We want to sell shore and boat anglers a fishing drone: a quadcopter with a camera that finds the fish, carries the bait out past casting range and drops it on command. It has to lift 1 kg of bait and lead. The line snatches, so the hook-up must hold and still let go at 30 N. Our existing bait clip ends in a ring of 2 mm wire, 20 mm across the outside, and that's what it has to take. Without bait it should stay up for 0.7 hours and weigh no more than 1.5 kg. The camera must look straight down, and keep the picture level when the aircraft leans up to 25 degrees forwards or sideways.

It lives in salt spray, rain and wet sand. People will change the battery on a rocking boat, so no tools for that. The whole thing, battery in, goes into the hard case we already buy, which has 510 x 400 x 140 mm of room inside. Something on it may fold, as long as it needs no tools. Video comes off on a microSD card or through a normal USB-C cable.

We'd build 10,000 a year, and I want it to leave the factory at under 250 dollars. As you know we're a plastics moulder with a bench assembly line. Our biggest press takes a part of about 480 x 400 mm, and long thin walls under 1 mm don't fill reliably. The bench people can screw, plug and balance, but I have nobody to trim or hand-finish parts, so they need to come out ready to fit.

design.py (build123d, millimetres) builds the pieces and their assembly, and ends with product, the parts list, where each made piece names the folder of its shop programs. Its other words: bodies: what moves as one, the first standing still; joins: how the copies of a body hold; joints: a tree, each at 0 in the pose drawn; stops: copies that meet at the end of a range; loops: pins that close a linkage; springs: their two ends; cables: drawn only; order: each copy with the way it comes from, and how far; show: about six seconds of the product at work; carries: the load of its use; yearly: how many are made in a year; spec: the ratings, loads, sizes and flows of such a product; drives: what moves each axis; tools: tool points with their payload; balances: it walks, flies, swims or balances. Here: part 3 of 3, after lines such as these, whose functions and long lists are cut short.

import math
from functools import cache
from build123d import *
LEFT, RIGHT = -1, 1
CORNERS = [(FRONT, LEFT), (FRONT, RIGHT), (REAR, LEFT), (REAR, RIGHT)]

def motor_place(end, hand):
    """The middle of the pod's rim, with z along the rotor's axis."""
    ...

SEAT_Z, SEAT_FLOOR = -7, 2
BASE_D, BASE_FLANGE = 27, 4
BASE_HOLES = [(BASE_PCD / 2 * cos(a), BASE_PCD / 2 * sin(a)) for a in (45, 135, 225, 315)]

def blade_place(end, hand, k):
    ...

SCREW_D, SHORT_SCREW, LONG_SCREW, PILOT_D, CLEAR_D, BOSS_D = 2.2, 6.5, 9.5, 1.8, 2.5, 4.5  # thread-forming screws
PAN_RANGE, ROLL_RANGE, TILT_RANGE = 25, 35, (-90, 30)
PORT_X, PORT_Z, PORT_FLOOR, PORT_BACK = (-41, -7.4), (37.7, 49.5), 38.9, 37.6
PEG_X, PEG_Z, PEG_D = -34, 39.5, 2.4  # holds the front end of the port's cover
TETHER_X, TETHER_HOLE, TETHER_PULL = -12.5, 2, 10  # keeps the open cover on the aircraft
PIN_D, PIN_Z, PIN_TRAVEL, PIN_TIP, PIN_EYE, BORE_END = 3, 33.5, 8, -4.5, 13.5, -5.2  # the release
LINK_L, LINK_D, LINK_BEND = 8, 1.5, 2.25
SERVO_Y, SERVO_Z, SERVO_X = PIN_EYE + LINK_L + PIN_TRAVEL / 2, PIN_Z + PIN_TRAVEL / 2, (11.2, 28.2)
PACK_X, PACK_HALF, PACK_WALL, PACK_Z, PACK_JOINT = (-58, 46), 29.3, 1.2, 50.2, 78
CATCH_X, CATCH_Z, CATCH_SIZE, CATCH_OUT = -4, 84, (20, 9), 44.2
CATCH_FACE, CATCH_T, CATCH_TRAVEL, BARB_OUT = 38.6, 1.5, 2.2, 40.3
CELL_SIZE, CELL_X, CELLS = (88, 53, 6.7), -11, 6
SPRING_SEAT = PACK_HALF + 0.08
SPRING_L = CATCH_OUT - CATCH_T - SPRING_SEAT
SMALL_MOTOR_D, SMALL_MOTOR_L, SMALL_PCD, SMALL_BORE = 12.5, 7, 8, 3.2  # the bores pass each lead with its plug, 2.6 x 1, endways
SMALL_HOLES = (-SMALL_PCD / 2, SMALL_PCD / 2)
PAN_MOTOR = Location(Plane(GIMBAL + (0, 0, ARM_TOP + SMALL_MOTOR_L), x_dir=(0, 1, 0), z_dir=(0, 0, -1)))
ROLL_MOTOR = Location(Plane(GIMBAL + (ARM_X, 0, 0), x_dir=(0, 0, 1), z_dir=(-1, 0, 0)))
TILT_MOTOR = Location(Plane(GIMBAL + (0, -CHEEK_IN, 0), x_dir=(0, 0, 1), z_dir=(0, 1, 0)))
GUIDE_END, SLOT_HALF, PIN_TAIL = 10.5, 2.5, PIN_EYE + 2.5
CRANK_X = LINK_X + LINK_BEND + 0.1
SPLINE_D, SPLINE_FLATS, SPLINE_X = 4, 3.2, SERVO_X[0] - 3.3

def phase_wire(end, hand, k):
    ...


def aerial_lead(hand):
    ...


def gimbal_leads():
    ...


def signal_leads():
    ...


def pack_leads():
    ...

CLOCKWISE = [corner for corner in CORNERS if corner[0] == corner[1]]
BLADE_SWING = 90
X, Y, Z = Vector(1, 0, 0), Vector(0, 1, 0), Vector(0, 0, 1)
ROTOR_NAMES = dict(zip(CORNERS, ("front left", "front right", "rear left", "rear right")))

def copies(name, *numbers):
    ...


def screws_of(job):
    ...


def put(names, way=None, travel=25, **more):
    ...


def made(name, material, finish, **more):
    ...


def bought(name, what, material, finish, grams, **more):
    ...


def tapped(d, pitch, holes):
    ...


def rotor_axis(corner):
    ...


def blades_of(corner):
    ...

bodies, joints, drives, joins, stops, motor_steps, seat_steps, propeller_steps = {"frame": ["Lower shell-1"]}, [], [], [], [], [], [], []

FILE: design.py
for n, corner in enumerate(CORNERS, 1):
    rotor, axis, pair = f"{ROTOR_NAMES[corner]} rotor", rotor_axis(corner), (2 * n - 1, 2 * n)
    bodies[rotor] = [f"{name}-{n}" for name in ("Bell cap", "Motor shaft", "Flux ring", "Magnet ring", "Wave spring", "Shaft clip", "Hub")] + copies("Bearing inner ring", *pair) + copies("Blade screw", *pair)
    joints.append({"name": rotor, "type": "hinge", "on": "frame", "moves": rotor, "at": list(motor_place(*corner).position), "axis": list(axis * (-1 if corner in CLOCKWISE else 1))})
    # 380 rpm/V gives 0.025 N m an ampere: 5 A steady, 8 A peak, 7,600 rpm under load. Hovering with the payload takes 0.10 N m at 5,400 rpm.
    drives.append({"joint": rotor, "by": [f"Stator-{n}", f"Magnet ring-{n}"], "rated": 0.125, "peak": 0.2, "speed": 45600, "brake": False})
    for k, blade in enumerate(blades_of(corner)):
        name = f"{ROTOR_NAMES[corner]} blade {k + 1}"
        bodies[name] = [blade]
        joints.append({"name": name, "type": "hinge", "on": rotor, "moves": name, "at": list(blade_place(*corner, k).position), "axis": list(axis * (-1 if corner in CLOCKWISE else 1)),
                       "range": [-BLADE_SWING, BLADE_SWING], "holds_by": "load"})
    joins += [[f"Stator-{n}", f"Motor base-{n}", "glue"], [f"Magnet ring-{n}", f"Flux ring-{n}", "glue"], [f"Bell cap-{n}", f"Flux ring-{n}", "glue"],
              [f"Motor shaft-{n}", f"Bell cap-{n}", "press"], [f"Shaft clip-{n}", f"Motor shaft-{n}", "snap"],
              *[[ring, f"Motor base-{n}", "press"] for ring in copies("Bearing outer ring", *pair)]]  # the inner rings slide on the oiled shaft; the wave spring and the clip hold them against their balls
    motor_steps += [
        {"group": f"bell {n}", "steps": [put(f"Flux ring-{n}"), put(f"Magnet ring-{n}", axis, 20), put(f"Bell cap-{n}", axis, 15), put(f"Motor shaft-{n}", -axis, 30)]},
        {"group": f"motor {n}", "steps": [
            put(f"Motor base-{n}"),
            put([f"Bearing outer ring-{pair[0]}", f"Bearing inner ring-{pair[0]}"], -axis, 8),
            put([f"Bearing outer ring-{pair[1]}", f"Bearing inner ring-{pair[1]}"], axis, 8),
            put(f"Stator-{n}", axis, 20),
            put(f"Wave spring-{n}", axis, 8),
            put(f"@bell {n}", axis, 35),
            put(f"Shaft clip-{n}", -Plane(motor_place(*corner)).x_dir, 20)]},
    ]
    seat_steps += [put(f"@motor {n}", axis, 20), put(copies("Motor screw", *range(4 * n - 3, 4 * n + 1)), -axis, 25)]
    propeller_steps += [{"group": f"propeller {n}", "steps": [put(f"Hub-{n}"), put(blades_of(corner), -axis, 12)]}, put(f"@propeller {n}", axis, 20), put(copies("Blade screw", *pair), axis, 20)]

bodies |= {
    "pan arm": ["Pan arm-1", "Gimbal rotor-1", "Gimbal stator-2", *copies("Gimbal screw", 3, 4, 5, 6)],
    "fork": ["Fork-1", "Gimbal rotor-2", "Gimbal stator-3", "Pivot pin-1", "Pivot bearing inner ring-1", *copies("Fork cap", 1, 2), *copies("Gimbal screw", 7, 8, 9, 10)],
    "camera": ["Camera front-1", "Camera back-1", "Camera bezel-1", "Camera module-1", "Gimbal rotor-3", "Pivot bearing outer ring-1"],
    "crank": ["Release crank-1", "Servo output-1", "Crank screw-1"],
    "link": ["Release link-1"],
    "pin": ["Release pin-1"],
    "battery": ["Battery lid-1", "Battery tub-1", "Cell insulator-1", "Foam pad-1", "Battery board-1", "Power button-1", "Light guide-1", "Battery socket-1",
                "Thermistor-1", *copies("Cell", *range(1, CELLS + 1)), *copies("Catch spring", 1, 2)],
    "port cover": ["Port cover-1"],
    "left catch": ["Catch-1"],
    "right catch": ["Catch-2"],
}
joints += [
    {"name": "pan", "type": "hinge", "on": "frame", "moves": "pan arm", "at": list(PAN_MOTOR.position), "axis": list(Z), "range": [-PAN_RANGE, PAN_RANGE]},
    {"name": "roll", "type": "hinge", "on": "pan arm", "moves": "fork", "at": list(ROLL_MOTOR.position), "axis": list(X), "range": [-ROLL_RANGE, ROLL_RANGE]},
    {"name": "tilt", "type": "hinge", "on": "fork", "moves": "camera", "at": list(TILT_MOTOR.position), "axis": list(Y), "range": list(TILT_RANGE)},
    {"name": "release", "type": "hinge", "on": "frame", "moves": "crank", "at": [SERVO_X[0], SERVO_Y, SERVO_Z], "axis": list(X), "range": [0, 90]},
    {"name": "release link", "type": "hinge", "on": "crank", "moves": "link", "at": [CRANK_X + 1, PIN_EYE + LINK_L, PIN_Z], "axis": list(X)},
    {"name": "release pin", "type": "slide", "on": "frame", "moves": "pin", "at": [0, GUIDE_END, PIN_Z], "axis": list(Y), "range": [0, PIN_TRAVEL]},
    {"name": "battery", "type": "slide", "on": "frame", "moves": "battery", "at": [CELL_X, 0, PACK_Z], "axis": list(Z), "range": [0, 62], "comes_out": True,
     "after": {"left catch": CATCH_TRAVEL, "right catch": CATCH_TRAVEL}, "holds_by": ["Catch-1", "Upper shell-1"]},
    {"name": "port cover", "type": "slide", "on": "frame", "moves": "port cover", "at": [sum(PORT_X) / 2, -PORT_FLOOR, PEG_Z], "axis": list(-Y), "range": [0, TETHER_PULL],
     "holds_by": ["Port cover-1", "Lower shell-1"]},
]
stops += [{"joint": "port cover", "at": at, "between": ["Port cover-1", "Lower shell-1"]} for at in (0, TETHER_PULL)]
springs = []
for n, (name, hand) in enumerate((("left catch", LEFT), ("right catch", RIGHT)), 1):
    joints.append({"name": name, "type": "slide", "on": "battery", "moves": name, "at": [CATCH_X, hand * CATCH_FACE, CATCH_Z], "axis": [0, -hand, 0], "range": [0, CATCH_TRAVEL]})
    stops += [{"joint": name, "at": 0, "between": [f"Catch-{n}", "Battery lid-1"]}, {"joint": name, "at": CATCH_TRAVEL, "between": [f"Catch-{n}", "Battery tub-1"]}]
    springs.append({"copy": f"Catch spring-{n}", "from": ["battery", [CATCH_X, hand * SPRING_SEAT, CATCH_Z]], "to": [name, [CATCH_X, hand * (SPRING_SEAT + SPRING_L), CATCH_Z]]})
drives += [{"joint": name, "by": [f"Gimbal stator-{n}", f"Gimbal rotor-{n}"], "rated": 0.003, "peak": 0.005, "speed": 100, "brake": False} for n, name in enumerate(("pan", "roll", "tilt"), 1)]
drives.append({"joint": "release", "by": ["Servo case-1", "Servo output-1"], "rated": 0.08, "peak": 0.2, "speed": 400, "brake": False})
joins += [
    ["Cable bush-1", "Gimbal plate-1", "glue"], ["Battery plug-1", "Power board-1", "solder"], ["Video unit-1", "Heat spreader-1", "glue"],
    ["Blower-1", "Heat spreader-1", "glue"], ["Plug gasket-1", "Battery plug-1", "press"],
    *[[name, "Lower shell-1", "glue"] for name in copies("Vision sensor", 1, 2)],
    *[[name, "Lower shell-1", "glue"] for name in copies("Antenna", 1, 2)],
    *[[name, other, "snap"] for name in copies("Damper", 1, 2, 3, 4) for other in ("Lower shell-1", "Gimbal plate-1")],
    *[[name, "Fork-1", "glue"] for name in copies("Fork cap", 1, 2)], ["Pivot pin-1", "Fork-1", "glue"],
    *[[name, "Camera front-1", "glue"] for name in ("Camera back-1", "Camera bezel-1", "Camera module-1", "Gimbal rotor-3", "Pivot bearing outer ring-1")],
    ["Battery lid-1", "Battery tub-1", "weld"],
    ["Power button-1", "Battery board-1", "glue"], ["Light guide-1", "Battery lid-1", "glue"],
    ["Battery socket-1", "Battery tub-1", "glue"], ["Cell-1", "Battery tub-1", "glue"],
    ["Cell insulator-1", f"Cell-{CELLS}", "glue"], ["Foam pad-1", "Cell insulator-1", "glue"], ["Battery board-1", "Foam pad-1", "glue"],
    ["Thermistor-1", f"Cell-{CELLS // 2}", "glue"],
    *[[f"Cell-{n + 1}", f"Cell-{n}", "glue"] for n in range(1, CELLS)],
]

aircraft_steps = [
    put("Lower shell-1"),
    put("Release housing-1", Z, 45), put(screws_of("release"), Z, 45),
    put("Release pin-1", path=[[0, 17, 0], [0, 0, 45]]),
    put("Release link-1", path=[[5, 0, 0], [0, 0, 45]]),
    {"group": "servo", "steps": [put(["Servo case-1", "Servo output-1"]), put("Release crank-1", -X, 10), put("Crank screw-1", -X, 12)]},
    put("@servo", path=[[3.2, 0, 0], [0, 0, 45]]), put(screws_of("servo"), Z, 45),
    put("Flow sensor-1", Z, 65), put(screws_of("flow sensor"), Z, 65),
    {"group": "cooler", "steps": [put("Heat spreader-1"), put("Blower-1", -Z, 10), put("Video unit-1", Z, 10)]},
    put("@cooler", Z, 55), put(screws_of("spreader"), Z, 55),
    put("Flight board-1", path=[[0, 3, 0], [0, 0, 45]]), put(screws_of("flight board"), Z, 45),
    {"group": "power board", "steps": [put("Power board-1"), put("Battery plug-1", Z, 10)]},
    put("@power board", Z, 55), put(screws_of("power board"), Z, 55),
    put(copies("Antenna", 1, 2), Z, 70), put(copies("Vision sensor", 1, 2), -X, 15),
    put(copies("Damper", 1, 2, 3, 4), Z, 25), put("Gimbal plate-1", Z, 20),
    {"group": "camera", "steps": [
        put("Camera front-1"), put("Camera module-1", X, 20), put("Camera bezel-1", -X, 8), put(["Gimbal stator-3", "Gimbal rotor-3"], -Y, 12),
        put(["Pivot bearing outer ring-1", "Pivot bearing inner ring-1"], Y, 8), put("Camera back-1", X, 15)]},
    {"group": "gimbal", "steps": [
        put("Fork-1"), put(["Gimbal stator-2", "Gimbal rotor-2"], X, 10), put(copies("Gimbal screw", 7, 8), -X, 25),
        put("Pan arm-1", X, 35), put(copies("Gimbal screw", 5, 6), X, 10),
        put(["Gimbal stator-1", "Gimbal rotor-1"], Z, 10), put(copies("Gimbal screw", 3, 4), -Z, 30),
        put("@camera", -X, 25), put(copies("Gimbal screw", 9, 10), -Y, 12), put("Pivot pin-1", Y, 12), put("Fork cap-1", -Y, 8), put("Fork cap-2", Y, 8)]},
    put("@gimbal", -Z, 50), put(copies("Gimbal screw", 1, 2), Z, 20), put("Cable bush-1", Z, 20),
    *motor_steps,
    {"group": "upper shell", "steps": [
        put("Upper shell-1"), *seat_steps,
        put("Satellite receiver-1", -Z, 45), put("Receiver shield-1", -Z, 45), put(screws_of("receiver"), -Z, 45)]},
    put("@upper shell", Z, 50), put(screws_of("shells"), -Z, 85), put("Plug gasket-1", Z, 65), put("Port cover-1", -Y, 20),
    *propeller_steps,
]
order = [
    {"group": "aircraft", "steps": aircraft_steps},
    {"group": "battery board", "steps": [put("Battery board-1"), put("Power button-1", Z, 10)]},
    {"group": "battery lid", "steps": [
        put("Battery lid-1"), put("Light guide-1", -Z, 35),
        put("Catch-1", path=[[0, 6, 0], [0, 0, -25]]), put("Catch-2", path=[[0, -6, 0], [0, 0, -25]]), put(copies("Catch spring", 1, 2), -Z, 15)]},
    {"group": "battery", "steps": [
        put("Battery tub-1"), put("Battery socket-1", Z, 35), *[put(f"Cell-{n}", Z, 35) for n in range(1, CELLS + 1)],
        put("Thermistor-1", Z, 30), put("Cell insulator-1", Z, 10), put("Foam pad-1", Z, 10),
        put("@battery board", Z, 15),  # its leads come up through it, and are soldered and varnished from above while the case is open
        put("@battery lid", Z, 35)]},
    put("@battery"),
    put("@aircraft", -Z, 62, aside={"Catch-1": [0, CATCH_TRAVEL, 0], "Catch-2": [0, -CATCH_TRAVEL, 0]}),  # the catches give way, then click under the sills
]

BLACK, GREY, LOCKED = "#232426 plastic", "#85868a paint", "with nylon locking patch"
product = {
    "name": "Fishing drone",
    "yearly": 10000,
    "pieces": {
        **made("Lower shell", "PC-ABS", BLACK), **made("Upper shell", "PC-ABS", BLACK), **made("Port cover", "TPU", BLACK),
        **made("Motor base", "aluminium A380", "black paint", threads=tapped(2.5, 0.45, [((x, y, SEAT_Z), (x, y, SEAT_Z + BASE_FLANGE)) for x, y in BASE_HOLES])),
        **made("Bell cap", "aluminium A380", "black paint"), **made("Flux ring", "stainless steel 430", "#4a4b4e steel"), **made("Motor shaft", "stainless steel 420", "stainless steel"),
        **made("Hub", "PA6-GF30", "#141414 plastic"), **made("Anticlockwise blade", "PC", BLACK), **made("Clockwise blade", "PC", BLACK),
        **made("Battery lid", "PC-ABS V0", BLACK), **made("Battery tub", "PC-ABS V0", BLACK), **made("Foam pad", "foam", "black foam"),
        **made("Cell insulator", "PC", "black plastic"),
        **made("Power button", "silicone", BLACK), **made("Light guide", "PC", "#19e08a plastic"),
        **made("Catch", "acetal (POM)", BLACK), **made("Catch spring", "stainless steel 304", "stainless steel"),
        **made("Battery board", "FR4", "black"), **made("Power board", "FR4", "green"), **made("Flight board", "FR4", "green"),
        **made("Plug gasket", "silicone", "black rubber"), **made("Heat spreader", "aluminium A380", "black paint"), **made("Receiver shield", "nickel silver", "nickel"),
        **made("Damper", "silicone", "dark grey rubber"), **made("Gimbal plate", "aluminium 5052-H32", "black anodised aluminium"),
        **made("Pan arm", "PA6-GF30", "#3a3b3e plastic"), **made("Fork", "PA6-GF30", GREY), **made("Fork cap", "aluminium 5052-H32", "aluminium"),
        **made("Camera front", "PC-ABS", GREY), **made("Camera back", "PC-ABS", GREY), **made("Camera bezel", "PC-ABS", "#101010 plastic"),
        **made("Release housing", "PA6-GF30", BLACK), **made("Release pin", "stainless steel 316", "stainless steel"),
        **made("Release link", "phosphor bronze", "bronze"), **made("Release crank", "acetal (POM)", "white plastic"),
        **bought("Stator", "stator 2710 wound with 12 copper coils, 380 rpm/V, 22.2 V 8 A, varnished, with lead and Micro-Fit plug", "copper", "copper", 27),
        **bought("Magnet ring", "magnet ring, NdFeB, 14 poles, 30.5 x 27.5 x 12", "steel", "nickel", 11),
        **bought("Bearing outer ring", "flanged ball bearing F684ZZ 4x9x4, stainless", "stainless steel", "stainless steel", 0.8),
        **bought("Bearing inner ring", "flanged ball bearing F684ZZ 4x9x4, stainless", "stainless steel", "stainless steel", 0.3),
        **bought("Wave spring", "crest-to-crest wave spring 5.2 x 4.2, 1.5 free, 6.6 N/mm, stainless", "stainless steel", "stainless steel", 0.03),
        **bought("Thermistor", "NTC thermistor 10 kOhm with leads", "PA6", "#27408b plastic", 0.2),
        **bought("Blower", "splash-proof blower fan 25 x 25 x 5, 5 V 0.4 W, 0.45 l/s", "PA6", "black plastic", 3),
        **bought("Cell", "lithium polymer pouch cell 675388, 3.7 V 4000 mAh", "aluminium", "aluminium", 64),
        **bought("Battery socket", "blade battery connector socket, 6 way, 40 A", "PA6", "black plastic", 4),
        **bought("Battery plug", "blade battery connector header, 6 way, 40 A", "brass", "black plastic", 4),
        **bought("Video unit", "4K video encoder and radio module with three MIPI inputs, SDIO and USB, 5 V 4 W", "steel", "nickel", 14),
        **bought("Satellite receiver", "GNSS receiver module with patch antenna and compass, 5 V", "ceramic", "#c9b79c plastic", 14),
        **bought("Flow sensor", "optical flow and range sensor module, 5 V", "ABS", "black plastic", 4),
        **bought("Vision sensor", "vision sensor module with dark window, 3.3 V", "PC", "#050506 plastic", 1),
        **bought("Cable bush", "split nylon shoulder bush 2.5 x 3.2 x 1.5", "PA6", "white plastic", 0.01),
        **bought("Antenna", "sleeve dipole antenna 5 x 45", "brass", "brass", 2),
        **bought("Gimbal stator", "hollow-shaft brushless gimbal motor 12.5 x 7 with two linear Hall sensors and lead, 5 V", "aluminium", "copper", 1.7, threads=tapped(1.6, 0.35, [((x, 0, 0), (x, 0, 3.6)) for x in SMALL_HOLES])),
        **bought("Gimbal rotor", "hollow-shaft brushless gimbal motor 12.5 x 7 with two linear Hall sensors and lead, 5 V", "steel", "blackened steel", 1.8, threads=tapped(1.6, 0.35, [((x, 0, SMALL_MOTOR_L), (x, 0, 4.25)) for x in SMALL_HOLES])),
        **bought("Camera module", "12 MP 1/2.6 inch camera module with lens and inertial sensor", "PC", "#2f6b5c plastic", 2.5),
        **bought("Servo case", "metal-geared micro servo 23.5 x 17 x 8, 5 V, 0.2 N m at 0.7 A", "aluminium", "#27408b plastic", 8),
        **bought("Servo output", "metal-geared micro servo 23.5 x 17 x 8, 5 V, 0.2 N m at 0.7 A", "brass", "brass", 0.6, threads=tapped(2, 0.4, [((SPLINE_X, 0, 0), (SPLINE_X + 4.5, 0, 0))])),
        "Pivot bearing outer ring": {"bought": "BEARING 683"}, "Pivot bearing inner ring": {"bought": "BEARING 683"},
        **bought("Pivot pin", "precision dowel pin 2.99 h6 x 8, ground, stainless", "stainless steel", "stainless steel", 0.44),
        "Shaft clip": {"bought": "DIN6799 3.2", "material": "stainless steel"},
        **{name: {"bought": size, "material": "stainless steel", "finish": finish} for name, size, finish in (
            ("Blade screw", f"ISO7380 M3x12 {LOCKED}", "blackened steel"), ("Motor screw", f"ISO7045 M2.5x6 {LOCKED}", "stainless steel"),
            ("Gimbal screw", f"ISO7045 M1.6x4 {LOCKED}", "blackened steel"), ("Crank screw", f"ISO7045 M2x5 {LOCKED}", "stainless steel"),
            ("Long tapping screw", f"TAPPING {SCREW_D}x{LONG_SCREW}", "blackened steel"), ("Short tapping screw", f"TAPPING {SCREW_D}x{SHORT_SCREW}", "blackened steel"))},
    },
    "bodies": bodies,
    "joins": joins,
    "joints": joints,
    "stops": stops,
    "loops": [{"between": ["link", "pin"], "at": [0, PIN_EYE, PIN_Z], "axis": list(X)}],
    "springs": springs,
    "drives": drives,
    "tools": [{"on": "Release pin-1", "at": [0, 0, PIN_Z], "payload_kg": 1}],
    "balances": True,
    # Rails: PACK, 22.2 V (18 to 25.2), 32 A peak, from six cells through the battery board's fuse and switches and the blade connector to the power board.
    #   +5V, 4 A (3.6 A with the servo at its limit), from the power board's step-down converter over the twelve-way link cable to the flight board;
    #   +3V3, 0.5 A, from the flight board's regulator. The battery's data lines are a bus of their own, clamped on the power board.
    # Rotor motors: each on its own sensorless controller and six MOSFETs of the power board, by three 20 AWG wires through its arm. No brakes or encoders.
    # Gimbal: three motor drivers on the flight board. Each motor has a lead and a plug of its own for three windings and two Hall sensors (black, red, yellow).
    # The camera's inertial sensor has the blue lead to the flight controller's SPI, on a 14-way plug that fits none of the motors' 8-way sockets.
    # Video unit: a twenty-way flat cable brings +5V, the controller's serial line, the card's four-bit SDIO and USB, which a TVS array guards at the port. Vision sensors: one black lead each to the video unit.
    #   Antennas: coaxial leads from the front legs. Blower: +5V, red and black. Cell thermistor: two blue wires to the battery board.
    # Release servo: +5V through a resettable fuse and a limiter of 1.6 A that folds back to 0.4 A in a short, and one timer output; brown, red and orange wires. Flow sensor: blue lead. Satellite receiver and compass: green and black.
    # Stopping: the battery's button wakes the cell monitor and works its switches, which cut all drives; the motor controllers also stop when their command is lost.
    "cables": [*[phase_wire(*corner, k) for corner in CORNERS for k in (-1, 0, 1)], aerial_lead(LEFT), aerial_lead(RIGHT), *gimbal_leads(), *signal_leads(), *pack_leads()],
    "order": order,
    "carries": [{"on": ["Release pin-1"], "newtons": 30}],
    "show": [
        {"move": {**{f"{name} rotor": 360 * turns for name in ROTOR_NAMES.values()}, **pose}, "seconds": seconds, "steady": True}
        for turns, pose, seconds in (
            (1, {"pan": 20, "roll": -20}, 1.2), (3, {"pan": -20, "roll": 20, "tilt": 15}, 1.2), (5, {"pan": 0, "roll": 0, "tilt": -90}, 1.2),
            (7, {"release": 90}, 1.2), (9, {"release": 0, "tilt": 0}, 1.2))
    ],
    "spec": {
        "grams": 1250,
        "volts": 22.2,
        "watts": 120,
        "run_hours": 0.7,
        "work": [{"drive": "release", "by": "motor", "out": "release pin", "travel": PIN_TRAVEL, "newtons": 10, "rated": 80}],  # friction under three times the payload
    },
}
